Subject: Powered right hand and forearm for our large-size patients

We run a group of prosthetics clinics. We need a below-elbow arm prosthesis, worked by the wearer's own muscle signals: a powered right hand on a forearm fitted to the limb. We would take 80 a year, all with the same large hand but each forearm made to one person's scan.

Wearers carry shopping, hold cutlery and pick up small things. The hand must carry 8 kg hanging from its fingers without draining the battery, pinch with at least 4 N, and go from flat to a pinch in half a second. It must also make a fist. It must roll at least 80 degrees each way from thumb-up and stay where it is set, in steps of 10 degrees or finer. We expect a million closings.

The whole arm, with battery, must stay under 1,000 g. The hand may be 200 mm long from the wrist seam and 80 mm across the knuckles, thumb aside. It works for 12 hours, from -5 to 50 °C.

It has to take our slide-in 7.4 V, 2.6 Ah pack (40 x 21 x 76 mm, 115 g) and two of our muscle sensors (34 x 17 mm), which touch the skin near the elbow. The sample limb is oval, about 56 x 77 mm below the elbow, and ends 126 mm short of the wrist seam. Limbs shrink through the day, so the fit must tighten by 5% of the girth. Whatever touches the skin must come out for washing. Our technicians must be able to take the hand off without disturbing the fit.

The maker is a small plastics printing shop with a machining bench. Its printers can't take rubbery materials, and nothing that changes from wearer to wearer may need tooling.

# The design

**What 8 kg asks of a finger**

A handle doesn't load the fingers equally. I assume 2.4, 2.8, 1.7 and 1.1 kg from index to little finger. The middle finger then carries 27.5 N, about 25 mm from its knuckle. If a cord closes the finger with a lever of 11.7 mm at half bend, it feels 27.5 x 25 / 11.7 = 59 N.

With the forearm level, 80 N some 100 mm beyond the wrist is 8 N m. A handle 30 mm off the axis also twists the wrist with 2.4 N m.

**Four motors, folded into the palm**

Motors in the forearm would send their cords through a turning wrist, into the 126 mm that the 76 mm battery needs. Motors in the fingers fail on length: a 40 mm motor leaves 6 mm of a 46 mm link for two hinges. So they go in the palm.

Five motors, with one for the little finger, would widen the row by its 12.5 mm pitch and the palm from 71 to 84 mm, over the limit. I use four: index, middle, thumb, and ring with little finger. The last two share one cord that slides round its nut's post, so both grip.

Motor and screw in line would lengthen the hand by over 30 mm, from 176 to beyond 200. A pair of 22-tooth gears, module 0.5, folds each drive back onto a screw 11 mm from its motor.

**A screw that holds the shopping**

The screw is M4 with a lead of 0.7 mm. Its lead angle is about 3.6 degrees, below the friction angle of greased brass on steel, so it holds a load without current. A faster, back-drivable screw would need a brake.

- Motor: 4 N mm at 0.85 A through a 6:1 head gives 20.5 N mm after losses.
- Nut: the screw takes 0.37 N mm a newton, so 55 N, or 48 N after friction on the guide rod. The current limit gives 94 N.
- Hook: the middle finger's nut holds 59 N. The shared one holds up to 71 N, since the ring finger's 35.6 N appears in both halves of the cord. Both exceed the working pull, so the load is held by the locked screws, not lifted.
- Bearings: an F3-8M thrust bearing (930 N static) takes the pull, and square rods take the cord's tilting moment.

**Fingers that wrap**

A linkage would fix the ratio between a finger's two joints. One 0.8 mm polyethylene cord lets them share the stroke as the object asks. Its lever grows from about 8 to 13 mm at the knuckle and from 3 to 7 mm at the middle joint, so a pinch doesn't roll up.

Pins would need reamed bores at eight joints and pass side knocks into thin nylon ears. I use a flat strip of coated fabric as the hinge, with printed rollers in cups beside it to bear the cord's pull. Each link is two halves that clamp the strip, with one screw.

About 40 N of the cord's pull is left after guides and springs. In a pinch it gives 40 x 5.7 / 38 = 6 N at the fingertip.

Extension springs open the joints: two at each knuckle and one at each middle joint. The knuckle pair holds the finger straight with 11.8 N mm, where its weight asks 7.9.

**The thumb**

Its cord pulls on a drum of 6.3 mm radius. With 13% lost in the guides, that is 48 x 0.87 x 6.3 = 263 N mm. The opening spring takes 42 of that when the thumb is opposed. This leaves 221 N mm, or 5.4 N at 41 mm from the axis. Against the fingers, the raised tip leans on a stop on its base. Tucked in by hand, it is held only by disc springs, with about 190 N mm.

**A wrist set by the other hand**

Powered roll would have to hold 2.4 N m, nine times what the thumb's drive gives. Instead a flanged plate turns in a collar, and a sprung button locks it with nine teeth. Fifty-two steps a turn make 6.9 degrees each. The toothed arc ends in stops 90 degrees each way. At a radius of 20 mm, 2.4 N m is 120 N, or 13 N a tooth.

**A nylon socket that gives**

A plain nylon cup wouldn't follow a shrinking limb, and the shop can't print a soft one. So the elbow socket has 20 slits, and the staves between them hinge in a 1.2 mm spigot. Two lattice frames, 2.4 mm thick, are screwed down near the wrist and swing from there. A dial and lace draw them together.

If each frame moves in by 4 mm at the sensors, the girth falls by about π x 4 = 13 mm in 205, or 6%. The socket's bead sits in grooves in the frames. Lift off the covers, slacken the dial, spread the frames, and the socket comes out.

**What is printed, and what isn't**

Sintered PA12 suits 80 sets a year and needs no tooling for a new scan. The front halves of the finger links are built on their sides, so that the cord's pull runs along the layers. Running fits between printed pieces get 0.1 to 0.3 mm a side.

The grip pads are pressed in rubber, and the pad under the limb in silicone. They are the same for every wearer, so their moulds serve all 80 arms.

The motor plate is milled aluminium, with bearing seats and motor pilots cut in one set-up because they set the gears' centres. The end plate is acetal, since cords slide over its nose. Lead screws are turned stainless steel, and nuts are milled brass. Motors, bearings, ceramic eyelets, dial, sensors and battery are bought.

**Cords and cables**

Finger cords run from the nuts over the end plate's 5 mm radius to eyelets with 3 mm mouths. Each takes two turns round a post in the fingertip and ends in a knot behind one of three slots, 1.4 mm of cord apart.

The main board lies under the back plate. An eight-pin plug joins hand and forearm, and a slack coil below it takes up the roll.

**Building and servicing it**

The actuator block is assembled on the bench and goes into the palm from the back, after the thumb and the wrist board. Then come knuckle strips, clamp, fingers, board and back plate. The forearm is built round the two sockets. Then the hand goes onto the flanged plate and its plug, with three M2.5 screws. The battery and the covers come last; the covers hold by magnets.

**Check against the brief**

- Mass: not shown. About 900 g is an estimate against 1,000; the pieces' masses must be added up, and the arm weighed.
- Hand size: met, 176 mm long and 71 mm across.
- 8 kg hook: the drives hold it by calculation. The whole arm is to be tested.
- Pinch force: met by calculation, 6 N at the fingertips and 5.4 N from the thumb's swing.
- Pinch time: missed. Bending 52 degrees takes 15.6 mm of nut travel, or 0.6 s at 26 mm/s. A coarser lead would cost pull and locking margin.
- Fist: met, every finger joint bends 90 degrees.
- Roll: met, 90 degrees each way in steps of 6.9.
- Running time: 19.2 Wh at a mean 1.5 W is 12.8 h, only 7% over the need with a new, warm pack. The 1.5 W is an estimate, to be measured on wearers. To be tested at -5 °C, where a loss of 7% of the charge is enough to miss it. Lithium-ion cells usually lose a tenth or more there, so I expect a miss.
- -5 to 50 °C and a million closings: to be tested. Full closings run a finger's motor for 2 x 27 / 26 = 2.1 s each, or 580 h in all, and its screw for 77 million turns. The brushes' life must be asked of the motor's maker, and the nut's wear worked out. The springs rely on their initial tension, which must be checked in each lot.
- Tightening by 5%: 6% at the sensors by estimate, but less toward the wrist, where the frames move less: half-way to their screws 2 mm at most, which only closes a gap of 1.9 mm to the socket. The limb's end is hardly tightened, so missed there. To be tested on a limb.
- Battery, sensors and limb: met. The pack has 0.2 mm of play a side and the sensors 0.3 mm; the socket is about 56 x 77 mm inside and starts 126 mm from the seam.
- Muscle signals: both sensors are wired to the main board. The software that turns them into grips isn't in the model, and must be written and tried on wearers.
- Washing: met for the socket with its trim and pad. Missed for the sensors, which stay screwed to the frames and can only be wiped. The hand has no seals and must stay dry.
- Hand removal: met, three screws.
- 80 a year, no tooling per wearer, no rubbery printing: met.

The price of frames that close is a softer forearm. With 8 kg held level they may give 7 mm at the elbow, an estimate. The socket's spigot is the weakest place: with no limb inside, it may yield from about 32 N on the fingers. Worn and laced, the frames are meant to carry the moment past it, about 20 N m, but their stress isn't worked out yet. That must come first, with a thicker spigot or a ban on loading the empty arm. Then both need a test on a limb form.

The model that follows has none of these changes yet. Besides the spigot's remedy, these four must be made before its release:

1. Give index and middle finger gearheads of about 4.5:1. Their nuts then run at 26 x 6 / 4.5 = 35 mm/s and pinch in 0.45 s, with 4.4 N left at the fingertips. Half a second takes 31 mm/s, so below 7.4 x 31 / 35 = 6.6 V, as on a nearly empty pack, they are late again. A still faster head, with more current to keep the 4 N, must be worked out for that, and the time measured on such a pack.
2. Clip the sensors into the frames, on plugs made for daily use. The clinics must tell us whether their sensors bear water.
3. For cold days and aged packs, supply a second one, kept warm in a pocket.
4. For a shrunken limb, add a washable knitted sock that ends short of the sensors.

design.py (build123d, millimetres) builds the pieces and their assembly, and ends with product, the parts list, where each made piece names the folder of its shop programs. Part 1 of 4:

FILE: design.py
"""Myoelectric below-elbow prosthesis (Hero Arm): large right hand with four motors, locking wrist, socket, frames and covers."""
import functools
import itertools
import math

from build123d import *

# Hand and forearm are drawn about the wrist's axis, with z = 0 at the seam between palm and collar; the palm faces -y.
SEAM_HEIGHT = 278

# Fits and small standard parts
PLAY, BOND = 0.3, 0.1  # between printed pieces; glue line
PILOT, CLEAR, HEAD_ROOM = 1.7, 2.5, 4.8  # holes for ST2.2 tapping screws
MAGNET_D, MAGNET_H = 6, 1.5
TENDON_D, TENDON_BORE = 0.8, 1.6
EYELET_D, EYELET_L, EYELET_BORE, EYELET_R, EYELET_WAY = 4, 4, 1.5, 3, 3.1  # polished thread guides with a bell mouth at both ends, and the hole behind them
EYELET_FACE, EYELET_NOTCH = 11, 3  # spot face and notch at the eyelet beside the thumb's lead screw
KNOT_D, KNOT_WELL, KNOT_R, TAIL_SLOT, TAIL_TURN = 2.4, 3.2, 8.3, 1, 28  # a tendon's stopper knot lies behind one of three slots, each 1.4 mm of cord on from the last

# Fingers. A segment's origin is its hinge, z runs toward the tip and +y toward the back of the hand.
HINGE_Y, BEND, FLEXION = 4, 46, 90
FINGERS = {  # knuckle x, knuckle z, fan, size, bend of both joints
    "index": (24.7, 81.2, 2, "index", BEND),
    "middle": (7, 82.4, 1, "long", BEND),
    "ring": (-11.2, 82.3, -4.5, "long", 0),
    "little": (-28.7, 80.6, -9.5, "little", 0),
}
INNER = {"long": 46, "index": 43, "little": 39}
OUTER = {"long": 48, "little": 44}
INNER_ROWS = [(0, 8.3, -11, 12), (0.5, 7.7, -10.3, 10.5), (1, 7.3, -10, 9.5)]  # share of the length, half width, front, back
OUTER_ROWS = [  # z on a long finger, half width, front, back, widest line, fullness
    (0, 7.3, -10, 9.5, 0, 2.4), (12, 7.3, -10.6, 8.2, -1, 2.7), (22, 6.9, -10, 6.2, -2, 3), (32, 6.7, -11.2, 3.8, -3.6, 3),
    (41, 6.5, -11.3, 1.3, -4.8, 3), (45, 5.8, -10.5, 0.2, -5, 3), (47.3, 4.1, -8.9, -1.3, -5, 2.7), (48, 2, -6.8, -3.2, -5, 2.2)]
KNUCKLE_VEE, MIDDLE_VEE, VEE_GAP, BUTT_GAP = (38, 52), (42, 48), 0.55, 0.05  # flanks below and above each hinge
LIGAMENT_W, LIGAMENT_WAIST, LIGAMENT_T, LIGAMENT_R, SQUEEZE = 14, 8.6, 1, 2, 0.15
LIGAMENT_FREE, LIGAMENT_EAR, LIGAMENT_ARM = 2, 9.7, 12.5  # from the hinge: where it is clamped, its ears, its end
PEG_D, PEG_Z, PEG_TOP, PEG_PLAY, TOOTH_Y, BED_PLAY = 3, 8.6, 1.2, 0.5, -1.7, 0.2  # a segment's peg goes through the ligament, and its cap's teeth lie behind the ears
ROLLER_R, ROLLER_PLAY, CUP_Y, CHEEK_L = 1.5, 0.1, 3.2, 7  # beside the ligament, rollers in cups bear the tendon's pull
CHEEK_X, KNUCKLE_HALF, MIDDLE_HALF = LIGAMENT_WAIST / 2 + PLAY, 8, 7
SEAM_Y, LAND_D, INNER_LAND_Y, OUTER_LAND_Y, MOAT_D = 0.1, 5, 3.5, 1.5, 9  # top of a segment; the land under its screw, in a fingertip also the tendon's bollard
INNER_SEAT_Y, OUTER_SEAT_Y, OUTER_SCREW_Z = 8, 4.8, 17
NAIL_KNEE, NAIL_Y, NAIL_SHORT = 21, -2.4, 7  # the seam of a fingertip's cap
PAD_W, PAD_LENGTH, PAD_Y, PAD_H = 10, {"long": 18, "index": 18, "little": 12}, -9.1, 2.3
TIP_PAD_Y, TIP_PAD_KNEE, TIP_PAD_END_Y, TIP_PAD_HEEL, TIP_PAD_R = -8.5, 28, -6.2, 13.2, 6.2
KNUCKLE_TENDON_Y, MIDDLE_TENDON_Y, LIP_R = (-9.1, -5.8), (-3.1, -3), 1.5  # below and above each hinge: the knuckle has about twice the middle joint's lever
BOLLARD_R, TIP_MOAT, THUMB_MOAT = (LAND_D + TENDON_D) / 2, SEAM_Y - MIDDLE_TENDON_Y[1] + TENDON_D, 3.6  # radius of the tendon's turns, depths of the moats
# The return springs lie in the inner cap, hooked on bars: a pair for the knuckle, and one for the middle joint
SPRING_X, SPRING_Y, SPRING_Z = {"knuckle": (-2.9, 2.9), "middle": (0,)}, 4.8, {"knuckle": 19.6, "middle": -16.9}
BAR_D, HOOK_W, HOOK_ROOM, HOOK_WRAP, CHANNEL_W, FOOT_W, FOOT_Y = 1.6, 1.2, 2, 150, 4.8, 2, 1.3  # the rib between the pair stands on the ligament with a foot
LUGS, LUG_D, LUG_W = {"knuckle": (5.2, 2.8), "middle": (3.2, -2.3)}, 3.2, {"knuckle": 3.2, "middle": 4.2}  # the springs' other ends hook on lugs that a bent joint lays open
# Music wire with open hooks, soft enough for millions of strokes. Lengths run from the middle of one hook's wire to the other's.
# Each of a knuckle's pair pulls 1.1 to 2.9 N, at 960 MPa in its hooks. They hold the finger straight with 11.8 N mm, where its weight asks 7.9 at most.
# A middle joint's pulls 1.5 to 4 N, at 930 MPa, and holds the tip straight with 4.4 N mm against 1.8. Both joints ask 1.4 to 2 N of the tendon, so they close together.
FINGER_SPRINGS = {
    "knuckle": {"wire": 0.4, "outer": 4.2, "active_coils": 22, "free_length": 16.4, "initial_tension": 0.6, "ends": "hooks"},
    "middle": {"wire": 0.45, "outer": 4.2, "active_coils": 18, "free_length": 15.6, "initial_tension": 1, "ends": "hooks"},
}

# Palm: z, x from and to, y from and to, widest line, fullness of front and back, hollow of the hand
PALM = [
    (0.3, -27.5, 27.5, -27.5, 27.5, 0, 2, 2, 0), (5, -27.8, 29.5, -29, 27.3, 0, 2.15, 2, 0), (12, -29.5, 32, -31.5, 27, 0.5, 2.4, 2.1, 0.3),
    (20, -31.3, 33.5, -32, 27, 1.5, 2.5, 2.25, 1), (35, -33.8, 34, -30.5, 27, 2, 2.6, 2.45, 2.2), (50, -35.5, 34, -26.5, 26.5, 3, 2.6, 2.6, 2.2),
    (62, -36.8, 33.8, -18, 25, 4, 2.9, 2.7, 1), (74, -37.3, 33.5, -9.5, 20.5, 4, 3.7, 2.9, 0), (86, -37.3, 33, -7, 16, 4, 4, 3.6, 0)]
SIDE_WALL, FRONT_WALL, BACK_WALL = 2.5, 3.2, 1.7
PALM_PAD_SIDE, PALM_PAD_FRONT = 1, 1.4
PALM_PAD_EDGE = [(-6, 3.4), (-6, 10), (0.5, 16), (0.5, 50), (-3.5, 51), (-5.5, 68), (-8, 73), (-45, 76), (-45, 1)]  # it leaves the well of the hand's third screw open
SCALLOP_R, SCALLOP_DROP = 18, 13.7  # the pad's top edge dips under each knuckle
FLOOR_Z, ROOF_Z, CLAMP_Z, BACK_SEAM_Y, LEAD_ROOM_Y = 9.9, 64, 64.8, 9, 13.9
CLAMP_SCREWS, CLAMP_SEAT_Y, CLAMP_HEEL_Z = [(x, 70.5) for x in (-18.65, -1.7, 15.6)], 11, 66.7
BACK_SCREWS, BACK_SEAT_Y = [(-28, 29), (28, 29), (-29, 52), (29, 52)], 13
SIDE_SLOT = (2, 59, 2.6, 10, 1.3)  # y, z, width, length, depth
HAND_COVER_EDGE, HAND_COVER_GAP, HAND_COVER_T = [(22, 10.5), (28, 28), (32, 50), (31.5, 79)], 0.2, 1.5  # it leaves the palm's sides bare
HAND_MAGNETS, HAND_MAGNET_Y = [(x, z) for x in (-14, 14) for z in (19, 56)], 23.3
LIGHT_Z, LIGHT_D, LIGHT_SEAT_Y, LIGHT_TOP_Y, LIGHT_TRAVEL, LIGHT_PLAY = 49, 18, 23.6, 30, 0.25, 0.4

# Thumb. The base swings about the z of its seat and points along -y; the tip's z runs from its pivot to its end.
THUMB_ROOT, THUMB_LEAN, THUMB_POSE, THUMB_SWING = (18, -20.3, 13), (-2, -9.5), 18, (-60, 30)
THUMB_PIVOT, THUMB_RAISE = (0, -22.5, 34.6), 40
BARREL_R, BARREL_H, THUMB_FLARE, RECESS_R, RECESS_SLOPE, RECESS_CORNER = 7, 36, 11, 7.6, (48, 30), 4
THUMB_BASE_ROWS = [(-1, 8, -7, 8, 0, 3), (6, 11, -16, 12, -5, 3.8), (16, 12, -25, 14, -11, 5), (27, 12, -30, 14, -14, 5.5), (41, 12, -33, 14, -15, 5.5)]
THUMB_TIP_ROWS = [
    (1.8, 11.7, -13, 5, -4, 5.5), (8, 12.2, -13, 5.5, -4, 5.5), (17, 12.2, -11.3, 6, -3, 5.5), (28, 11.5, -8.2, 6.5, -3, 5),
    (37, 11, -7.4, 5.5, -3, 4.2), (43, 9.3, -7.2, 3, -3, 3.4), (46, 6.5, -6.6, 0.4, -3.3, 2.8), (47, 3.4, -5.3, -1.8, -3.5, 2.3)]
EAR_R, TONGUE_R, TONGUE_HALF, TONGUE_GAP, THUMB_HALF = 4.3, 5, 6.9, 0.5, 11.2
WASHER_BORE, WASHER_D, WASHER_H, WASHER_LEAD_IN = 3.2, 8, 2.25, 1.1  # 100 N on two faces hold the tip with about 190 N mm
PIN_D, SWING_PIN, TIP_PIN, SWING_PIN_Z = 3, 45, 22, -4.5
PIN_PRESS, PIN_RUN = PIN_D - 0.05, PIN_D + 0.08  # reamed bores: a pin's knurl bites into the first, and its plain shank runs in the second
THUMB_PAD_EDGE = [(10, 18), (3, 20), (-1, 48), (10, 48)]
SIDE_PLATE_EDGE, SIDE_PLATE_T, SIDE_SCREW = [(0, -1), (0, 22.6), (12, 25), (14.5, 19.5), (18, 16.7), (30, 16.3), (30, -1)], 2.6, (9.5, 20.9)
EAR_STEP_EDGE, EAR_STEP, THUMB_SEAM_Z, THUMB_SEAM = [(17.5, 42), (18, 30), (24, 24.5), (40, 22), (40, 42)], 0.6, 15, 0.6
THUMB_TENDON_Z, THUMB_TENDON_R, THUMB_WRAP, THUMB_LEAD = 18, 6.3, 20, 3.2  # the tendon leaves its drum so many degrees past -x, and runs on to the bollard
THUMB_TURN_Z, THUMB_BOSS_Z, THUMB_MOUTH, THUMB_KNOT_TURN = 35.2, (25.5, 39.2), (-9, 5.9, THUMB_TENDON_Z), -75  # its two corners on the way from the nut to the recess
# The thumb's spring gives 0.38 N mm a degree: 20 N mm when open (the thumb's weight asks 8), 42 opposed, and 54 at the end of the swing, at 800 MPa.
TORSION_WIRE, TORSION_R, TORSION_TURNS, TORSION_PITCH, TORSION_LEG, TORSION_Z, TORSION_PRELOAD = 0.9, 4.9, 10, 1, 8.9, 25, 52

# Actuator block: a row of motors, folded by spur pairs onto a row of lead screws
DRIVE_X = {"ring": -18.75, "thumb": -6.25, "middle": 6.25, "index": 18.75}
MOTOR_Y, SCREW_Y, TENDON_Y = 8, -3, -8.3
MOTOR_D, MOTOR_L, MOTOR_PILOT, MOTOR_BOLTS, SHAFT_D, SHAFT_FLAT = 12, 40, 4, 9, 3, 1
MODULE, TEETH, BACKLASH, GEAR_W, GEAR_Z, GEAR_PLAY = 0.5, 22, 0.05, 3, 14.5, 0.02
PLATE_Z, PLATE_T, END_Z, END_T = 18, 4, 59, 5
PLATE_HALF, PLATE_FRONT, PLATE_BACK, END_FRONT, END_BACK = 23.5, -8.5, 15.4, TENDON_Y + TENDON_D / 2, 1.7
END_X, END_HALF, NOSE_R, NOSE_H = -1.5, 26, 5, 2.5  # the end plate lies centred in the palm, and the finger tendons fan out over its rounded front edge
EAR_X, END_EAR_X, EAR_RIM, EAR_ROOT, EAR_FRONT = 26, 29.3, 2.3, 1.1, -2
ROD_X, ROD_Y, ROD_W, ROD_PLAY = 12.5, -3.7, 4, 0.06  # the square rods take the tendons' tilting moments off the threads
BOLT_HOLE, BOLT_SEAT, BOLT_SEAT_DEPTH, ROD_HOLE, ROD_SINK, EAR_HOLE = 1.8, 3.3, 1.8, 2.2, 4.6, 2.4
M2_CORE, M2_DEPTH, M2_DRILLED = 1.6, 5, 6.5
BEARING_D, BEARING_W, BEARING_SUNK, BEARING_LIP, END_PLAY = 7, 3, 0.2, 5.6, 0.1
THRUST_D, THRUST_H, THRUST_WASHER = 8, 3.5, 1
THRUST_ROOM = THRUST_D + 4 * PLAY  # in the palm, round the thumb screw's thrust bearing and collar
PLATE_SEAT, END_SEAT, END_BORE = BEARING_D - 0.01, THRUST_D + 0.05, SHAFT_D + 0.06  # press fit for a 683 bearing, slip fit for an F3-8M thrust bearing, plain bearing
LEAD_D, LEAD, LEAD_CHAMFER, STROKE = 4, 0.7, 0.3, 27
# A drive homes with its nut flat against the end plate. The nut's countersink then still clears the screw's turning collar, on which it would wedge.
LEAD_COLLAR_D, LEAD_COLLAR_H, LEAD_RELIEF = 5, 0.3, 1.3
NUT_H, NUT_SIDE, NUT_SINK, NUT_GAP, NUT_OPEN_Z, THUMB_NUT_Z = 8, 3.5, 6.4, 0.3, 54.5, 50.3  # past its stroke a finger's nut has 1 mm in hand for the tendon's stretch
POST_D, POST_NECK, POST_HEAD_D, POST_HEAD_T = 4, 1.4, 6.6, 0.7  # the tendon's post on a nut
NUT_FRONT, KEEPER_Y = TENDON_Y + POST_NECK / 2, TENDON_Y - POST_NECK / 2 - POST_HEAD_T - 0.4
# The gears give 20.5 N mm at 0.85 A. The greased screw takes 0.37 N mm a newton, and the nut loses 13% on its rod.
NUT_PULL, NUT_PEAK, NUT_SPEED, GUIDE_SHARE = 48, 94, 20, 0.87  # N at 0.85 A, N at the bridges' limit of 1.67 A, mm/s at 48 N (26 without load), what passes the tendon's guides

# Boards
BOARD_T, BOARD_SCREW_X = 1, 12.5
MAIN_BOARD_EDGE = [(9, 22.5), (9, 14), (20.5, 14), (24, 25), (24, 51), (4, 51), (4, 57)]
WRIST_BOARD_EDGE, WRIST_BOARD_SCREWS = [(8, -16.5), (20, -4), (20, 13), (9, 21.5)], [(-17, 6.4), (17, 6.4)]
MOTOR_PLUG_X, LINK_Y, SOLDER_ROOM = (-18.9, -8.9, 8.9, 18.9), 19.2, 1.5
WRIST_NETS = ["BAT", "GND", "SIG1", "SIG2", "GND", "GND", "+3V3S", "+3V3S"]
LINK_NETS = ["VBAT", "VBAT", "GND", "GND", "+3V3S", "EMG1", "EMG2"]
SWITCH_H, PLUNGER_H = 1.4, 0.5
SADDLE, SADDLE_Z = (44, 5, 3.2), 48
SHAKER_AT, SHAKER_D, SHAKER_H, SHAKER_ROOM, BEEPER_AT, SOUND_Y = (19, 29), 8, 2.7, 0.6, (-17.3, 28.6), 17.2

# Wrist
COLLAR_R, COLLAR_L, COLLAR_TOP, COLLAR_BORE = 27.5, 20, 3.2, 24
BOSS_R, BOSS_H, BOSS_ROOT, WELL_W, WELL_T = 16, 9, 1, 16.4, 11.6
FLANGE_R, FLANGE_RIM, FLANGE_T, FLANGE_HUB_R, FLANGE_PLAY = COLLAR_BORE - PLAY, 2, 4.6, 17, 0.2  # the flange thickens from its rim to its hub
RIB_R, RIB_Z = 11.5, -16.5  # a ring under the flange bridges the button's slot
STEP, TOOTH_TIP_R, TOOTH_ROOT_R, BUTTON_TEETH = 360 / 52, 19.3, 20.7, 9
BUTTON_W, TAB_W, TAB_START, TAB_END, BUTTON_BACK, BUTTON_TOP, BUTTON_TRAVEL = 11, 16, 12, 31, 7, 7, 2
KEY_W, KEY_X, KEY_Z = 8, 14.3, 1.2
# The hand's screws dip toward the foot of the boss. The rated load on a level forearm puts up to 170 N on one, or 9 MPa on the nylon round its insert.
HAND_SCREWS, HAND_SCREW_Z, HAND_SCREW_SLOPE = [(21.9, 35), (21.9, 145), (20.3, 185)], 6.5, 9  # radius of the seat and angle; height at the palm's face
HAND_SCREW_D, HAND_SCREW_L, HAND_SCREW_HOLE, INSERT_D, INSERT_L = 2.5, 12, 2.8, 3.5, 5.7  # M2.5 in brass heat-set inserts
COLLAR_SCREW_TURN, COLLAR_SCREW_R, NOTCH_TURN = 28, 25.5, 135
COLLAR_SCREW_ROWS = [(-7.8, 15), (-15.5, 0)]  # z, slope: the upper screws dip under the flange's seat
PLUG_Y, PLUG_W, PLUG_T, PLUG_BODY, PLUG_NOSE, PLUG_PIN = -2.3, 12.9, 6.9, 8, 6, 0.64  # Molex Micro-Fit 3.0, 2 x 4
BUTTON_SPRING, BUTTON_SPRING_L = {"wire": 0.5, "outer": 4.4, "active_coils": 8, "free_length": 15, "ends": "closed"}, 11

# Forearm. Its x points to the crook of the elbow, and its +y to the outside of the arm.
# Sockets, frames and covers are sintered for each wearer, without tooling: ARM, ELBOW_EDGE, CONDYLE_AT and SENSOR_AT come from the scan and the fitting.
ARM_TURN = 8 * STEP
ARM = [(-8, 31.8, 31.8), (-30, 32.6, 32.7), (-66, 33, 33.5), (-110, 34.5, 36), (-165, 36, 40), (-200, 37, 44.5), (-240, 37, 47.5), (-282, 36, 48)]
COVER_TOP, COVER_T, COVER_SHOULDER, COVER_CORNER, COVER_GAP = -11, 1.6, 3.5, 5, 2.4
FRAME_OUT, FRAME_IN, SOCKET_OUT, SOCKET_IN, FLUTE_FLOOR = 3.8, 6.2, 6.25, 9, 7.4  # depths under the covers' face
FRAME_GAP, BANDS = 12, [(-161, -142), (-48, -36)]  # between the frames at the lace; bands make up for the beads' grooves
LAND_BEAD_Z = -43  # a second bead takes the moment of a level forearm off the frames' screws
# The frames are screwed to a land at the wrist, and swing from there as long leaves. Below the land the sockets are eased away from them,
# so that 40 N from the lace draw each frame 3 mm in there, and 4 mm at the sensors.
LAND_Z, EASE, EASE_ACROSS = -58, [(-8, 0.2), (-58, 0.2), (-142, 1.9), (-175, 0.2), (-282, 0.2)], 0.35  # z and ease along y; its share along x
SEAM_KNEE, SEAM_AT_LACE = -90, 8  # the covers' seams widen toward the elbow while the lace is slack, and close as it is wound in
ELBOW_EDGE, FLARE_W = [(52, -212), (36, -217), (28, -232), (24, -258), (14, -275), (-4, -277), (-22, -268), (-36, -254), (-52, -240)], 5
FLARE_D, FLARE_DEPTH = 7, 7.4  # the socket's soft rim
SOCKET_JOINT, LAP, LAP_OUT, BEAD_Z, BEAD_W, BEAD_OUT, BEAD_GAP = -146, 8, 7.8, -152, 4, 3.6, 8
BEAD_TURNS = (18, 108)  # the elbow socket's bead lies on five staves of each flank, clear of the lace and of the tied side, where the frames don't open
CUP_Z, CUP_WALL, CUP_BLEND = -118.2, 1.5, 12  # the wrist socket's floor, and the elbow socket's closed end, which bears on it
END_PAD_D, END_PAD_T, END_PAD_DISH, END_PAD_GRIP = 40, 6, 30, 0.2  # one size for all wearers; the dish's slope at its rim
END_PAD_Z, END_PAD_H = CUP_Z - PLAY - CUP_WALL, END_PAD_T + END_PAD_D / 2 * math.tan(math.radians(END_PAD_DISH / 2))
CONDYLE_AT, CONDYLE_PAD = (-256, 95), [(0, 13, 17), (4, 9.5, 13), (5.5, 4, 6)]  # the socket's ears close in above the elbow's bones
FLUTES, FLUTE_W, VENT_PITCH = 20, 3.6, 16
SLIT_W = 1.6
COIL_R, COIL_FLOOR, WIRE_Z, WIRE_WAY, WIRE_DEPTH = 17.5, -33, -29, 4, 5
BATTERY, BATTERY_TOP, BAY_PLAY, BATTERY_KEY = (40, 21, 76), -40, 0.2, (5.5, 3, 1.5)  # two 18650 cells in a case; y, width and depth of its groove
CONTACT_BLOCK, CONTACT_Z, CONTACT_PITCH, CONTACT_PROUD = (3.6, 11, 8), -48, 5, 0.6
CLIP_ROOT, CLIP_END, CLIP_W, CLIP_T, CLIP_BARB, CLIP_SLIT, PUSH_HOLE, MOUTH_W = 1, 23.2, 14, 2, 1.4, 0.8, 30, 29
BATTERY_MIDDLE = BATTERY_TOP - BATTERY[2] / 2
FRAME_SCREWS, FRAME_SEAT, FRAME_HOLES = [(z, turn) for z in (-27, -52) for turn in (48, 132)], 4.2, (2.3, 3.2, 6.2)  # pilot, clearance and head room of ST2.9
COVER_MAGNETS = [*((z, turn) for z in (-66, -133) for turn in (55, 125)), (-238, 148), (-259, 95)]
COVER_MAGNET_D, COVER_MAGNET_H, MAGNET_DEPTH, MAGNET_BOSS, MAGNET_FENCE = 8, 2, 3.2, 11, 0.9
SENSOR_AT, SENSOR, SENSOR_SCREW, SENSOR_TOP, SENSOR_SOCKET = (-222, 98), (34, 17), 20.3, 1.2, (-8, 0, 2.7)
DIAL_AT, DIAL_D, DIAL_BASE_D, DIAL_SEAT, LACE_X = (-180, -64), 27, 22, 4, 3
LACE_D, LACE_Z, LACE_HALF, GUIDE_D, GUIDE_BORE, GUIDE_DEPTH, GUIDE_TURN = 0.8, -187, 13, 3.4, 1.5, 3.6, 13

SUBTRACT, INTERSECT = Mode.SUBTRACT, Mode.INTERSECT
ON_BASE = (Align.CENTER, Align.CENTER, Align.MIN)


# ---------------------------------------------------------------- Plain solids and lofted skins

def sin(angle):
    return math.sin(math.radians(angle))


def cos(angle):
    return math.cos(math.radians(angle))


def tan(angle):
    return math.tan(math.radians(angle))


def polar(radius, angle):
    return radius * cos(angle), radius * sin(angle)


def both_sides(half):
    return [*half, *((-u, v) for u, v in reversed(half))]


def facing(point, direction):
    return Location(Plane(origin=point, z_dir=direction))


def block(x0, x1, y0, y1, z0, z1):
    return Solid.make_box(abs(x1 - x0), abs(y1 - y0), abs(z1 - z0), Plane((min(x0, x1), min(y0, y1), min(z0, z1))))


def rod(d, start, end):
    way = Vector(end) - Vector(start)
    return Solid.make_cylinder(d / 2, way.length, Plane(origin=start, z_dir=way))


def disc(d, z0, z1, x=0, y=0):
    return rod(d, (x, y, z0), (x, y, z1))


def prism(plane, corners, start, end, radius=0):
    """An outline on the plane, with rounded corners, extruded from start to end along the plane's normal."""
    face = Face(Wire.make_polygon([plane.from_local_coords((*corner, start)) for corner in corners]))
    return Solid.extrude(face.fillet_2d(radius, face.vertices()) if radius else face, plane.z_dir * (end - start))


def side_view(corners, half=12, radius=0):
    """An outline in (y, z), extruded to both sides along x."""
    return prism(Plane.YZ, corners, -half, half, radius)


def tile(length, width, radius, z0, z1):
    return prism(Plane.XY, both_sides([(length / 2, -width / 2), (length / 2, width / 2)]), z0, z1, radius)


def across(d, x0, x1):
    return rod(d, (x0, 0, 0), (x1, 0, 0))


def link(start, end, d, width):
    """A bar with round ends about two points on the plane x = 0."""
    along = (end - start).normalized() * d / 2
    side = along.rotate(Axis.X, 90)
    rim = Wire([Edge.make_line(start + side, end + side), Edge.make_three_point_arc(end + side, end + along, end - side),
                Edge.make_line(end - side, start - side), Edge.make_three_point_arc(start - side, start - along, start + side)])
    return Pos(-width / 2, 0, 0) * Solid.extrude(Face(rim), (width, 0, 0))


def tunnel(d, edges, before=0, after=0):
    """A round bore along these edges, which may run on straight beyond their ends."""
    start, first, end, last = edges[0] @ 0, edges[0] % 0, edges[-1] @ 1, edges[-1] % 1
    way = [Edge.make_line(start - first * before, start), *edges] if before else edges
    way = [*way, Edge.make_line(end, end + last * after)] if after else way
    return Solid.sweep(Face(Wire.make_circle(d / 2, Plane(origin=way[0] @ 0, z_dir=first))), Wire(way))


def point(place, *at):
    return (place * Pos(*at)).position


def direction(place, *way):
    return point(place, *way) - place.position


def screw_hole(length, grip, head=12):
    """Counterbore, clearance hole and pilot of a tapping screw whose head bears at z = 0."""
    return disc(HEAD_ROOM, 0, head).fuse(disc(CLEAR, -grip, 0), disc(PILOT, -length - 0.8, -grip))


def smooth(rows, places, s):
    """The row at place s, on curves that pass through the given rows and never overshoot them."""
    rates = [[(v - u) / (q - p) for u, v in zip(a, b)] for a, b, p, q in zip(rows, rows[1:], places, places[1:])]
    slopes = [rates[0], *([2 * p * q / (p + q) if p * q > 0 else 0 for p, q in zip(a, b)] for a, b in zip(rates, rates[1:])), rates[-1]]
    k = sum(s > p for p in places[1:-1])
    h = places[k + 1] - places[k]
    t = (s - places[k]) / h
    return [(1 + 2 * t) * (1 - t) ** 2 * a + t * (1 - t) ** 2 * h * p + t * t * (3 - 2 * t) * b + t * t * (t - 1) * h * q
            for a, b, p, q in zip(rows[k], rows[k + 1], slopes[k], slopes[k + 1])]


def oval(z, x0, x1, y0, y1, mid, front, back, hollow=0):
    """A closed section, widest at y = mid. front and back say how full its halves are: 2 an ellipse, 5 nearly square."""
    points = []
    for angle in range(60, 420, 15):
        n, deep = (back, y1 - mid) if sin(angle) > 0 else (front, mid - y0)
        u, v = polar((abs(cos(angle)) ** n + abs(sin(angle)) ** n) ** (-1 / n), angle)
        points.append(Vector((x0 + x1) / 2 + (x1 - x0) / 2 * u, mid + deep * v + (v < 0) * hollow * math.exp(-9 * u * u), z))
    return Wire([Edge.make_spline(points, periodic=True, parameters=list(range(len(points) + 1)))])


def lofted(rows, count):
    """A smooth solid along z through rows of oval()."""
    places = [0]
    for a, b in zip(rows, rows[1:]):
        places.append(places[-1] + math.hypot(b[0] - a[0], 2 * max(abs(v - u) for u, v in zip(a[1:5], b[1:5]))))
    return Solid.make_loft([oval(*smooth(rows, places, places[-1] * k / (count - 1))) for k in range(count)])


def mound(rows):
    """A solid through ellipses (z, half length, half width)."""
    return Solid.make_loft([oval(z, -a, a, -b, b, 0, 2, 2) for z, a, b in rows])


# ---------------------------------------------------------------- Fingers

def knuckle(finger):
    x, z, fan, _, _ = FINGERS[finger]
    return Pos(x, HINGE_Y, z) * Rot(0, fan, 0)


def size_of(finger):
    return FINGERS[finger][3]


def bend_of(finger):
    return FINGERS[finger][4]


def inner_place(finger):
    return knuckle(finger) * Rot(bend_of(finger), 0, 0)


def middle_joint(finger):
    return inner_place(finger) * Pos(0, 0, INNER[size_of(finger)])


def outer_place(finger):
    return middle_joint(finger) * Rot(bend_of(finger), 0, 0)


def flank(y, angle):
    """How far from the hinge the flank of a joint's gap lies, at depth y."""
    return -y * tan(angle) + VEE_GAP / cos(angle)


def edges_of_joint(x0, x1, y0, y1, z0, z1):
    return [block(side * x0, side * x1, y0, y1, z0, z1) for side in (-1, 1)]


def ligament_bed(way, half=9.3):
    """What a ligament and its cap's teeth take out of the piece above the hinge (way 1) or below it (-1)."""
    floor, ear = -LIGAMENT_T / 2, way * (LIGAMENT_EAR + BED_PLAY)
    return block(-CHEEK_X, CHEEK_X, floor, 2, 0, ear).fuse(
        block(-CHEEK_X, CHEEK_X, -4, 2, 0, way * LIGAMENT_FREE), block(-half, half, floor, 2, way * CHEEK_L, way * (LIGAMENT_ARM + BED_PLAY)),
        *edges_of_joint(CHEEK_X - BED_PLAY, half, TOOTH_Y - PLAY, 2, way * CHEEK_L, ear))


def peg(way, play=0):
    return rod(PEG_D + 2 * play, (0, -1, way * PEG_Z), (0, PEG_TOP + play, way * PEG_Z))


def rollers(half):
    return [*edges_of_joint(CHEEK_X, half, 0, ROLLER_R, 0, CHEEK_L), *(across(2 * ROLLER_R, side * CHEEK_X, side * half) for side in (-1, 1))]


def cups(half):
    return edges_of_joint(CHEEK_X, half, 0, CUP_Y, -CHEEK_L, -PLAY)


def roller_room(half=9.3):
    return across(2 * (ROLLER_R + ROLLER_PLAY), -half, half)


def cheek_room(way, half=9.3):
    return edges_of_joint(CHEEK_X - BED_PLAY, half, -1, (ROLLER_R if way > 0 else CUP_Y) + PLAY, -way, way * (CHEEK_L + PLAY))


def ligament_teeth(way, half):
    return edges_of_joint(CHEEK_X, half, TOOTH_Y, LIGAMENT_T / 2, way * (CHEEK_L + PLAY), way * LIGAMENT_EAR)


def ligament_grip(way, half):
    """Under a cap: two pads that squeeze the ligament, and a tooth behind each of its ears."""
    top = LIGAMENT_T / 2
    return [*edges_of_joint(CHANNEL_W / 2, CHEEK_X - BED_PLAY, top - SQUEEZE, top, way * (LIGAMENT_FREE + 1), way * LIGAMENT_ARM), *ligament_teeth(way, half)]


def knuckle_grip():
    """Under the pair of springs, the ligament is squeezed along its middle, before and behind the peg, and on its ears."""
    low, gap = LIGAMENT_T / 2 - SQUEEZE, PEG_D / 2 + PEG_PLAY
    return [*(block(-FOOT_W / 2, FOOT_W / 2, low, FOOT_Y, *ends) for ends in ((LIGAMENT_FREE + 1, PEG_Z - gap), (PEG_Z + gap, LIGAMENT_ARM))),
            *edges_of_joint(SPRING_X["knuckle"][1] + CHANNEL_W / 2, LIGAMENT_W / 2, low, FOOT_Y, LIGAMENT_EAR, LIGAMENT_ARM)]


def spring_channels(joint_name):
    """Round-roofed channels in one end of the inner cap, high enough at the mouth for the lug's swing. Each ends in a slot for the spring's hook, crossed by its bar."""
    bar = SPRING_Z[joint_name]
    way, mouth = math.copysign(1, bar), max(SPRING_Y, math.hypot(*LUGS[joint_name]) + PLAY)
    with BuildSketch() as section:
        SlotCenterToCenter(mouth, CHANNEL_W, rotation=90)
        Rectangle(CHANNEL_W, mouth + CHANNEL_W, align=(Align.CENTER, Align.MAX))
    channel = Solid.extrude(Pos(0, mouth / 2, -way) * section.face(), (0, SPRING_Y - mouth, bar + way * (1 - HOOK_ROOM))) & block(-5, 5, LIGAMENT_T / 2, 12, -30, 30)
    slot = block(-HOOK_W / 2, HOOK_W / 2, -SPRING_Y, CHANNEL_W / 2 - BOND, -HOOK_ROOM, HOOK_ROOM).cut(across(BAR_D, -1, 1))
    return [Pos(x, 0, 0) * room for x in SPRING_X[joint_name] for room in (channel, Pos(0, SPRING_Y, bar) * slot)]


def lugs(joint_name):
    """For each spring, two cheeks and a bar that stand out over the hinge."""
    y, z = LUGS[joint_name]
    bar = Pos(0, y, z)
    slot = block(-HOOK_W / 2, HOOK_W / 2, 0, 12, -math.copysign(BUTT_GAP, z), 2 * z).cut(bar * across(BAR_D, -1, 1))
    return [Pos(x, 0, 0) * link(Vector(0, y, -z), bar.position, LUG_D, LUG_W[joint_name]).cut(slot) for x in SPRING_X[joint_name]]


def spring_ends(joint_name, bend):
    """The ends of a return spring's hooks in the frame of its joint: behind the bar in the inner cap, and behind the lug's."""
    bar, eye = Vector(0, SPRING_Y, SPRING_Z[joint_name]), Vector(0, *LUGS[joint_name])
    bar, eye = (bar.rotate(Axis.X, bend), eye) if joint_name == "knuckle" else (bar, eye.rotate(Axis.X, bend))
    past = (eye - bar).normalized() * (BAR_D + FINGER_SPRINGS[joint_name]["wire"]) / 2
    return bar - past, eye + past


def spring_length(joint_name, bend):
    start, end = spring_ends(joint_name, bend)
    return (end - start).length


def spring_places(joint_name, bend):
    """Each has its z along the spring, and its x toward the back of the finger."""
    start, end = spring_ends(joint_name, bend)
    back = (end - start).rotate(Axis.X, math.copysign(90, SPRING_Z[joint_name]))
    return [Pos(x, 0, 0) * Location(Plane(origin=start, x_dir=back, z_dir=end - start)) for x in SPRING_X[joint_name]]


def land(z, top, play=0):
    return rod(LAND_D + 2 * play, (0, -1, z), (0, top, z))


def anchor(depth):
    """Under z = 0: a moat for two turns of tendon round a bollard, and toward +x three slots for its tail and a well for its knot. No screw bears on the cord."""
    with BuildSketch() as plan:
        Circle(MOAT_D / 2)
        with PolarLocations(KNOT_R / 2, 3, -TAIL_TURN, 3 * TAIL_TURN):
            Rectangle(KNOT_R, TAIL_SLOT)
        SlotArc(Edge.make_three_point_arc(*(polar(KNOT_R, turn) for turn in (-TAIL_TURN, 0, TAIL_TURN))), KNOT_WELL)
        fillet([corner for corner in plan.vertices() if math.hypot(corner.X, corner.Y) < MOAT_D / 2 + BOND], TAIL_SLOT / 2)
        Circle(LAND_D / 2, mode=SUBTRACT)
    return Solid.extrude(Pos(0, 0, BOND) * plan.face(), (0, 0, -depth - BOND))


def inner_screw(size):
    return facing((0, INNER_SEAT_Y, INNER[size] / 2), (0, 1, 0))


OUTER_SCREW = facing((0, OUTER_SEAT_Y, OUTER_SCREW_Z), (0, 1, 0))
TIP_ANCHOR = Location(Plane(origin=(0, SEAM_Y, OUTER_SCREW_Z), x_dir=(0, 0, 1), z_dir=(0, 1, 0)))


def pad_place(size):
    return Location(Plane(origin=(0, PAD_Y, INNER[size] / 2 + 2), x_dir=(0, 0, 1), z_dir=(0, -1, 0)))


def lip(y, angle, way=1):
    """The centre of the round lip over which a tendon at depth y leaves the flank above a hinge (way 1) or below it (-1)."""
    y -= LIP_R + TENDON_D / 2
    return Vector(0, y, way * (flank(y, angle) + LIP_R / cos(angle)))


PALM_EYELET = Vector(0, KNUCKLE_TENDON_Y[0], -flank(KNUCKLE_TENDON_Y[0] - EYELET_D / 2, KNUCKLE_VEE[0]) - EYELET_L / 2)  # sunk, so that nylon backs all of its front
PALM_LIP, EYELET_REACH = PALM_EYELET - Vector(0, EYELET_BORE / 2 + EYELET_R, 0), EYELET_R + TENDON_D / 2
KNUCKLE_LIP, MIDDLE_LIP, TIP_LIP = lip(KNUCKLE_TENDON_Y[1], KNUCKLE_VEE[1]), lip(MIDDLE_TENDON_Y[0], MIDDLE_VEE[0], -1), lip(MIDDLE_TENDON_Y[1], MIDDLE_VEE[1])


def taut(low, low_reach, high, high_reach):
    """The ends of a cord's free length between two round lips, in a plane across x. It passes so far behind their centres, or in front if that is negative."""
    side = (high - low).normalized().rotate(Axis.X, math.degrees(math.asin((low_reach - high_reach) / (high - low).length)) - 90)
    return low + side * low_reach, high + side * high_reach


def tendon_span(joint_name, bend):
    """The ends of the tendon's free length across a joint's gap, in the frame of that joint."""
    reach = LIP_R + TENDON_D / 2
    low, low_reach, high = (PALM_LIP, EYELET_REACH, KNUCKLE_LIP) if joint_name == "knuckle" else (MIDDLE_LIP, reach, TIP_LIP)
    return taut(low, low_reach, high.rotate(Axis.X, bend), reach)


def tendon_lever(joint_name, bend):
    low, high = tendon_span(joint_name, bend)
    return low.cross(high).length / (high - low).length


def tendon_way(start, end, *mouths):
    """A tunnel behind two lips. mouths: the angles of the flanks at which it opens, at its start and, if so, at its end."""
    along = (end - start).normalized()
    roof = along.rotate(Axis.X, -90) * (LIP_R + TENDON_BORE)
    corners = [start, start + Vector(0, -sin(mouths[0]), -cos(mouths[0])) * 2 * LIP_R, start + roof - along * 10]
    corners += [end + roof + along * 10, end + Vector(0, -sin(mouths[1]), cos(mouths[1])) * 2 * LIP_R, end] if mouths[1:] else [end + roof, end]
    return side_view([(corner.Y, corner.Z) for corner in corners], TENDON_BORE / 2).cut(link(start, end, 2 * LIP_R - 0.02, 2 * TENDON_BORE))


@functools.cache
def inner_skin(size):
    return lofted([(share * (INNER[size] + 2) - 1, -w, w, front, back, -1, 2.4, 2.2) for share, w, front, back in INNER_ROWS], 4)


@functools.cache
def outer_skin(size):
    return lofted([(z * OUTER[size] / OUTER["long"], -w, w, front, back, mid, n, n - 0.3) for z, w, front, back, mid, n in OUTER_ROWS], 18)


def tip_pad_zone(size, half=12):
    end, heel = OUTER[size], TIP_PAD_HEEL + TIP_PAD_R - BOND
    zone = side_view([(TIP_PAD_Y, TIP_PAD_HEEL), (TIP_PAD_Y, TIP_PAD_KNEE), (TIP_PAD_END_Y, end), (TIP_PAD_END_Y, end + half), (-10 - half, end + half), (-10 - half, TIP_PAD_HEEL)], half)
    return zone.cut(block(-half, half, -50, 0, 0, heel).cut(rod(2 * TIP_PAD_R, (0, -50, heel), (0, 0, heel))))


def make_finger_segment(size="long"):
    length = INNER[size]
    middle = Pos(0, 0, length)
    with BuildPart() as segment:
        add(inner_skin(size))
        add(side_view([*((y, flank(y, KNUCKLE_VEE[1])) for y in (SEAM_Y, -13)), *((y, length - flank(y, MIDDLE_VEE[0])) for y in (-13, SEAM_Y))]).fuse(
            *(middle * cup for cup in cups(12))), mode=INTERSECT)
        add([ligament_bed(1), middle * ligament_bed(-1), middle * roller_room()], mode=SUBTRACT)
        add([land(length / 2, INNER_LAND_Y), peg(1), middle * peg(-1), *rollers(KNUCKLE_HALF)])
        add([tendon_way(KNUCKLE_LIP, point(middle, *MIDDLE_LIP), KNUCKLE_VEE[1], MIDDLE_VEE[0]), inner_screw(size) * screw_hole(9.5, INNER_SEAT_Y - INNER_LAND_Y)], mode=SUBTRACT)
        add(middle * Pos(0, SPRING_Y, SPRING_Z["middle"] + BAR_D / 2) * across(CHANNEL_W, -HOOK_W / 2, HOOK_W / 2), mode=SUBTRACT)  # a short finger's land clears the spring's hook
        with BuildSketch(Plane(pad_place(size))):
            Ellipse(PAD_LENGTH[size] / 2 + BOND, PAD_W / 2 + BOND)
        extrude(amount=4, mode=SUBTRACT)
    return segment.part


def make_finger_cap(size="long"):
    length, bar, slots, seat = INNER[size], SPRING_Z["knuckle"], SPRING_X["knuckle"][1] + HOOK_W / 2, INNER_LAND_Y + BED_PLAY
    middle = Pos(0, 0, length)
    with BuildPart() as cap:
        add(inner_skin(size))
        add(block(-12, 12, LIGAMENT_T / 2, 15, BUTT_GAP, length - BUTT_GAP).fuse(*ligament_teeth(1, 12), *(middle * part for part in ligament_grip(-1, 12))), mode=INTERSECT)
        add([*cheek_room(1), *(middle * room for room in cheek_room(-1))], mode=SUBTRACT)
        add([*spring_channels("knuckle"), *(middle * room for room in spring_channels("middle")), peg(1, PEG_PLAY)], mode=SUBTRACT)
        add(knuckle_grip())
        # The hooks' slots open into the land's seat
        add([block(-slots, slots, 0, seat, bar - HOOK_ROOM, bar + HOOK_ROOM), block(-HOOK_W / 2, HOOK_W / 2, 0, seat, bar, length)], mode=SUBTRACT)
        add([land(length / 2, INNER_LAND_Y, BED_PLAY), inner_screw(size) * screw_hole(9.5, INNER_SEAT_Y)], mode=SUBTRACT)
    return cap.part


def nail_seam(size, y, short):
    end = OUTER[size] - NAIL_SHORT - short
    return [(y, NAIL_KNEE), (y + NAIL_Y, end), (12, end + 2)]


def make_fingertip(size="long"):
    to_lip, floor = TIP_LIP.Z - OUTER_SCREW_Z, TENDON_D / 2 - TIP_MOAT
    with BuildPart() as tip:
        add(outer_skin(size))
        add(side_view([*((y, flank(y, MIDDLE_VEE[1])) for y in (-14, SEAM_Y)), *nail_seam(size, SEAM_Y, 0), (12, 55), (-14, 55)]), mode=INTERSECT)
        add([ligament_bed(1), tip_pad_zone(size)], mode=SUBTRACT)
        add([land(OUTER_SCREW_Z, OUTER_LAND_Y), peg(1), *rollers(MIDDLE_HALF)])
        add([TIP_ANCHOR * anchor(TIP_MOAT), OUTER_SCREW * screw_hole(9.3, OUTER_SEAT_Y - OUTER_LAND_Y)], mode=SUBTRACT)
        add(tendon_way(TIP_LIP, Vector(0, TIP_LIP.Y, OUTER_SCREW_Z - MOAT_D / 2 + 1), MIDDLE_VEE[1]), mode=SUBTRACT)
        flare = [(to_lip, 0), (to_lip, -TENDON_BORE / 2), (-BOLLARD_R, -BOLLARD_R), (-BOLLARD_R, 0)]  # the tendon runs straight to the bollard's side
        add(TIP_ANCHOR * prism(Plane.XY, flare, floor - BOND, floor + TENDON_BORE - BOND), mode=SUBTRACT)
    return tip.part


def make_fingertip_cap(size="long"):
    with BuildPart() as cap:
        add(outer_skin(size))
        add(side_view([(12, BUTT_GAP), (LIGAMENT_T / 2, BUTT_GAP), *nail_seam(size, LIGAMENT_T / 2, PLAY)]).fuse(*ligament_grip(1, 12)), mode=INTERSECT)
        add(lugs("middle"))
        add([*cheek_room(1), peg(1, PEG_PLAY), land(OUTER_SCREW_Z, OUTER_LAND_Y, BED_PLAY), OUTER_SCREW * screw_hole(9.5, OUTER_SEAT_Y)], mode=SUBTRACT)
    return cap.part


def make_finger_pad(size="long"):
    a, b = PAD_LENGTH[size] / 2, PAD_W / 2
    with BuildPart() as pad:
        add(mound([(PAD_H * rise, a - inset, b - inset) for rise, inset in ((0, 0), (0.45, 0.4), (0.8, 1.4), (1, 3))]))
        add(Pos(0, 0, PAD_H - PLAY) * Solid.make_cone(0.6, 0.9, PLAY), mode=SUBTRACT)  # dimple
    return pad.part


def make_fingertip_pad(size="long"):
    with BuildPart() as pad:
        add(outer_skin(size))
        add(tip_pad_zone(size), mode=INTERSECT)
        add([rod(1, (-8, -11.3, OUTER[size] - back), (8, -11.3, OUTER[size] - back)) for back in (7, 9.5, 12, 14.5)], mode=SUBTRACT)  # grip grooves
    return pad.part


def make_index_finger_segment():
    return make_finger_segment("index")


def make_index_finger_cap():
    return make_finger_cap("index")


def make_little_finger_segment():
    return make_finger_segment("little")


def make_little_finger_cap():
    return make_finger_cap("little")


def make_little_fingertip():
    return make_fingertip("little")


def make_little_fingertip_cap():
    return make_fingertip_cap("little")


def make_little_finger_pad():
    return make_finger_pad("little")


def make_little_fingertip_pad():
    return make_fingertip_pad("little")


def ligament_blank():
    """The hinge of a finger joint, cut from urethane belting with a polyester fabric in it: a waist, and two ears and a hole at each end."""
    with BuildSketch() as blank:
        Rectangle(LIGAMENT_W, 2 * LIGAMENT_ARM)
        with GridLocations(LIGAMENT_W + LIGAMENT_WAIST, 0, 2, 1):
            Rectangle(LIGAMENT_W, 2 * LIGAMENT_EAR, mode=SUBTRACT)
        fillet(blank.vertices(), PLAY)
        with GridLocations(0, 2 * PEG_Z, 1, 2):
            Circle(PEG_D / 2, mode=SUBTRACT)
    return blank.face()


def make_ligament(bend=0):
    flat, start = Solid.extrude(Plane.XZ.offset(-LIGAMENT_T / 2) * ligament_blank(), (0, -LIGAMENT_T, 0)), LIGAMENT_R * tan(bend / 2)
    with BuildPart() as ligament:
        add([Rot(turn, 0, 0) * (flat & block(-10, 10, -1, 1, way * start, way * 20)) for turn, way in ((0, -1), (bend, 1))])
        if bend:
            with BuildSketch(Plane.XY.offset(-start)):
                Rectangle(LIGAMENT_WAIST, LIGAMENT_T)
            revolve(axis=Axis((0, -LIGAMENT_R, -start), (1, 0, 0)), revolution_arc=bend)
    return ligament.part


def make_bent_ligament():
    return make_ligament(BEND)  # the same flat strip, listed apart for the bend that the tendon gives it


def coil(spring, length):
    with BuildPart() as tube:
        Cylinder(spring["outer"] / 2, length, align=ON_BASE)
        Hole(spring["outer"] / 2 - spring["wire"])
    return tube.part


def finger_spring(joint_name, bend):
    """Its coils as a plain tube. Each hook goes sideways over its bar: the cap's is open toward the back of the finger, the lug's toward the front."""
    wire, outer, length = FINGER_SPRINGS[joint_name]["wire"], FINGER_SPRINGS[joint_name]["outer"], spring_length(joint_name, bend)
    r = (outer - wire) / 2
    with BuildPart() as spring:
        with BuildSketch(Plane.XY.offset(r)) as section, Locations((0.01 - r, 0)):
            Circle(wire / 2 - 0.01)
        revolve(axis=Axis((0, 0, r), FRONT), revolution_arc=HOOK_WRAP)
        extrude(section.sketch, r)
        add(spring.part.rotate(Axis((0, 0, length / 2), BACK), 180))
        with BuildSketch(Plane.XY.offset(length / 2)):
            Circle(outer / 2)
            Circle(outer / 2 - wire, mode=SUBTRACT)
        extrude(amount=(length + wire) / 2 - 2 * r, both=True)
    return spring.part


def make_return_spring():
    return finger_spring("middle", 0)


def make_stretched_return_spring():
    return finger_spring("middle", BEND)  # the same spring, listed apart for its length at a bent joint


def make_knuckle_spring():
    return finger_spring("knuckle", 0)


def make_stretched_knuckle_spring():
    return finger_spring("knuckle", BEND)  # the same spring, listed apart for its length at a bent knuckle


# ---------------------------------------------------------------- Thumb

THUMB_SEAT = Pos(THUMB_ROOT) * Rot(*THUMB_LEAN, 0)
THUMB_BASE = THUMB_SEAT * Rot(0, 0, THUMB_POSE)
TIP_ON_BASE = Pos(THUMB_PIVOT) * Rot(THUMB_RAISE, 0, 0)

THUMB_TIP = THUMB_BASE * TIP_ON_BASE
THUMB_FLANK = Rot(0, 0, -THUMB_FLARE) * Location(Plane(origin=(-BARREL_R, 0, 0), x_dir=(0, -1, 0), z_dir=(-1, 0, 0)))
SIDE_PLATE_SCREW = THUMB_FLANK * Pos(*SIDE_SCREW, 1 - SIDE_PLATE_T)
THUMB_ANCHOR = THUMB_FLANK * Pos(*SIDE_SCREW, -SIDE_PLATE_T) * Rot(0, 0, THUMB_KNOT_TURN)
TORSION_WRAP = 360 * TORSION_TURNS - THUMB_POSE
TORSION_RISE = TORSION_PITCH * TORSION_WRAP / 360
HEEL_Z = THUMB_TIP_ROWS[0][0]


def wedge(radius, start, end, z0, z1, top_end=None, reach=70):
    """A barrel, round between two angles, with flanks that run out along its tangents; the second flank may twist."""
    rims = []
    for z, last in ((z0, end), (z1, top_end or end)):
        a, b = Vector(*polar(radius, start), z), Vector(*polar(radius, last), z)
        far = [b + Vector(*polar(reach, last + 90)), Vector(0, -reach - 20, z), a + Vector(*polar(reach, start - 90))]
        rims.append(Wire([Edge.make_three_point_arc(a, (*polar(radius, (start + last) / 2), z), b), *map(Edge.make_line, [b, *far], [*far, a])]))
    return Solid.make_loft(rims, ruled=True) if top_end else Solid.extrude(Face(rims[0]), (0, 0, z1 - z0))


@functools.cache
def thumb_base_skin():
    with BuildPart() as skin:
        add(lofted([(z, -w, w, out, back, mid, n, n) for z, w, out, back, mid, n in THUMB_BASE_ROWS], 10))
        add(wedge(BARREL_R, THUMB_FLARE, 180 - THUMB_FLARE, 0, BARREL_H), mode=INTERSECT)
        add(TIP_ON_BASE * side_view([(9, HEEL_Z - BUTT_GAP), (-8.5, HEEL_Z - BUTT_GAP), (-16, -6), (-30, -6), (-30, 30), (9, 30)], 20), mode=SUBTRACT)
    return skin.part


def thumb_tendon_way():
    """The tendon's groove round the barrel, and its way under the side plate to the bollard."""
    z0, z1, floor = THUMB_TENDON_Z - TENDON_BORE / 2, THUMB_TENDON_Z + TENDON_BORE / 2, THUMB_TENDON_R - TENDON_D / 2
    groove = block(-10, 0, 0, 10, z0, z1).cut(disc(2 * floor, 0, BARREL_H))
    return Rot(0, 0, THUMB_WRAP) * groove.fuse(block(-floor - TENDON_BORE, -floor, -THUMB_LEAD, 0, z0, z1))


def make_thumb_base():
    with BuildPart() as base:
        add(thumb_base_skin())
        ear_room = 2 * (EAR_R + PLAY)
        add(TIP_ON_BASE * across(2 * TONGUE_R, -TONGUE_HALF, TONGUE_HALF - TONGUE_GAP))
        add([TIP_ON_BASE * across(ear_room, -20, -TONGUE_HALF), TIP_ON_BASE * across(ear_room, TONGUE_HALF - TONGUE_GAP, 20)], mode=SUBTRACT)
        add([TIP_ON_BASE * across(WASHER_D + PLAY, TONGUE_HALF - WASHER_H, 20), TIP_ON_BASE * across(PIN_RUN, -20, 20), disc(PIN_RUN, -1, BARREL_H + 1)], mode=SUBTRACT)
        add(prism(Plane(THUMB_FLANK), SIDE_PLATE_EDGE, -SIDE_PLATE_T, 2), mode=SUBTRACT)
        add([thumb_tendon_way(), THUMB_ANCHOR * anchor(THUMB_MOAT), SIDE_PLATE_SCREW * screw_hole(6.5, 1)], mode=SUBTRACT)
        # A step round each of the tip's ears, and the seam across the back
        step = prism(Plane(THUMB_FLANK), EAR_STEP_EDGE, -EAR_STEP, 2, 5)
        add([step, step.mirror(Plane.YZ)], mode=SUBTRACT)
        add(block(-15, 15, -35, -20, THUMB_SEAM_Z - THUMB_SEAM / 2, THUMB_SEAM_Z + THUMB_SEAM / 2).cut(Pos(0, THUMB_SEAM, 0) * thumb_base_skin()), mode=SUBTRACT)
        # Well for the torsion spring, with a slot for one leg and a fan for the other
        floor, leg = TORSION_Z - TORSION_WIRE / 2 - 0.2, TORSION_R + TORSION_WIRE / 2
        arbor = disc(2 * (TORSION_R - PLAY) - TORSION_WIRE, 0, BARREL_H)
        add(disc(2 * leg + 0.8, floor, BARREL_H).cut(arbor), mode=SUBTRACT)
        add(block(leg - TORSION_WIRE - PLAY, leg, -TORSION_LEG - 0.6, -1.5, floor, BARREL_H), mode=SUBTRACT)
        fan = [(0, 0), polar(5.6, -80), polar(11, -20), polar(13, 35), polar(10, 76)]
        add(prism(Plane.XY, fan, TORSION_Z + TORSION_RISE - TORSION_WIRE, BARREL_H).cut(arbor), mode=SUBTRACT)
    return base.part


def make_thumb_side_plate():
    with BuildPart() as plate:
        with BuildSketch(Plane(THUMB_FLANK).offset(-SIDE_PLATE_T)):
            Polygon(*reversed(SIDE_PLATE_EDGE), align=None)
            offset(amount=-PLAY, kind=Kind.INTERSECTION)
        extrude(amount=SIDE_PLATE_T + 1)
        add(thumb_base_skin(), mode=INTERSECT)
        add([thumb_tendon_way(), SIDE_PLATE_SCREW * screw_hole(6.5, 2)], mode=SUBTRACT)
    return plate.part


@functools.cache
def thumb_tip_skin():
    return lofted([(z, -w, w, back, pad, mid, n, 2.8) for z, w, back, pad, mid, n in THUMB_TIP_ROWS], 18)


def make_thumb_tip():
    with BuildPart() as tip:
        add(thumb_tip_skin())
        nail = prism(Plane.XZ, both_sides([(3.5, 23), (7, 27), (6.5, 43)]), 3, 12, 4).cut(Pos(0, 0.4, 0) * thumb_tip_skin())
        add([nail, side_view(THUMB_PAD_EDGE, 20)], mode=SUBTRACT)
        add([across(2 * (EAR_R + PLAY), side * (THUMB_HALF - 0.8), side * 20) for side in (-1, 1)], mode=SUBTRACT)
        add(across(2 * EAR_R, -THUMB_HALF, THUMB_HALF))
        add([across(2 * (TONGUE_R + PLAY), -TONGUE_HALF, TONGUE_HALF), across(PIN_PRESS, -20, 20)], mode=SUBTRACT)
        ramp = [(TONGUE_HALF, 2 * WASHER_LEAD_IN - EAR_R), (TONGUE_HALF + WASHER_LEAD_IN, -EAR_R - BOND), (TONGUE_HALF, -EAR_R - BOND)]
        add(prism(Plane.XZ, ramp, -EAR_R, EAR_R), mode=SUBTRACT)  # squeezes the disc springs as the tip is pushed on
    return tip.part


def make_thumb_pad():
    with BuildPart() as pad:
        add(thumb_tip_skin())
        add(side_view(THUMB_PAD_EDGE, 20), mode=INTERSECT)
        add([Pos(0, y, z) * across(1, -12, 12) for y, z in ((6.5, 26), (6.5, 29), (6.4, 32), (6, 35))], mode=SUBTRACT)  # grip grooves
    return pad.part


def torsion_path():
    helix = Edge.make_helix(TORSION_PITCH, TORSION_RISE, TORSION_R)
    first, last = Vector(0, 1), Vector(*polar(1, TORSION_WRAP + 90))
    return Wire([Edge.make_spline([helix @ 0 - first * TORSION_LEG, helix @ 0], [first, helix % 0]), helix,
                 Edge.make_spline([helix @ 1, helix @ 1 + last * TORSION_LEG], [helix % 1, last])])


def make_thumb_spring():
    path = torsion_path()
    with BuildPart() as spring:
        with BuildSketch(Plane(origin=path @ 0, z_dir=path % 0)):
            Circle(TORSION_WIRE / 2)
        sweep(path=path)
    return spring.part


# ---------------------------------------------------------------- Palm

def from_back(x, y, z):
    return facing((x, y, z), (0, 1, 0))


def post(d, x, z, y0, y1):
    return rod(d, (x, y0, z), (x, y1, z))


def wall_boss(x, z, inward, half, y0, y1):
    """A screw's boss that stands out from the palm's side wall."""
    return block(math.copysign(abs(x) - inward, x), math.copysign(40, x), y0, y1, z - half, z + half)


def radial(radius, angle, z, slope=0):
    return facing((*polar(radius, angle), z), (*polar(1, angle), tan(slope)))


BLOCK_EARS = [(middle + side * x, z) for middle, x, z in ((0, EAR_X, PLATE_Z + PLATE_T / 2), (END_X, END_EAR_X, END_Z + END_T / 2)) for side in (-1, 1)]
BLOCK_SCREW_PLACES = [from_back(x, END_BACK, z) for x, z in BLOCK_EARS]
CLAMP_SCREW_PLACES = [from_back(x, CLAMP_SEAT_Y, z) for x, z in CLAMP_SCREWS]
BACK_SCREW_PLACES = [from_back(x, BACK_SEAT_Y, z) for x, z in BACK_SCREWS]
HAND_SCREW_PLACES = [radial(radius, angle, HAND_SCREW_Z - (COLLAR_R - radius) * tan(HAND_SCREW_SLOPE), HAND_SCREW_SLOPE) for radius, angle in HAND_SCREWS]
INSERT_PLACES = [place * Pos(0, 0, INSERT_L - HAND_SCREW_L) for place in HAND_SCREW_PLACES]
WRIST_BOARD_SCREW_PLACES = [Pos(x, y, FLOOR_Z + BOARD_T) for x, y in WRIST_BOARD_SCREWS]
POST_REACH = (POST_D + TENDON_D) / 2
FINGER_EYELETS = [knuckle(finger) * Pos(PALM_EYELET) for finger in FINGERS]


def drive_of(finger):
    return finger if finger in DRIVE_X else "ring"


def palm_way(finger, bend):
    """Points of a finger's tendon: where it leaves its nut's post, meets and leaves the end plate's nose, and meets its eyelet. Seen from the palm, they lie in line."""
    x, z, reach = DRIVE_X[drive_of(finger)], NUT_OPEN_Z - STROKE * bend / FLEXION, NOSE_R + TENDON_D / 2
    high, nose = point(knuckle(finger), *PALM_LIP), Vector(0, TENDON_Y, ROOF_Z - NOSE_H)
    if drive_of(finger) == "ring":
        x += math.copysign(POST_REACH, high.X - x)
    way = [Vector(0, TENDON_Y, z), nose, *taut(nose + Vector(0, reach, 0), -reach, Vector(0, high.Y, high.Z), EYELET_REACH)]
    return [Vector(x + (high.X - x) * (at.Z - z) / (way[-1].Z - z), at.Y, at.Z) for at in way]


def funnel(finger):
    """From the palm's roof up to a finger's eyelet, clear of the tendon over the whole stroke."""
    mouth = palm_way(finger, FLEXION / 3)[2]
    rims = [Pos(mouth.X, END_FRONT, ROOF_Z - 1) * Wire.make_circle(EYELET_D / 2), knuckle(finger) * Pos(PALM_EYELET) * Pos(0, 0, -EYELET_L / 2 + BOND) * Wire.make_circle(EYELET_WAY / 2)]
    return Solid.make_loft(rims, ruled=True)
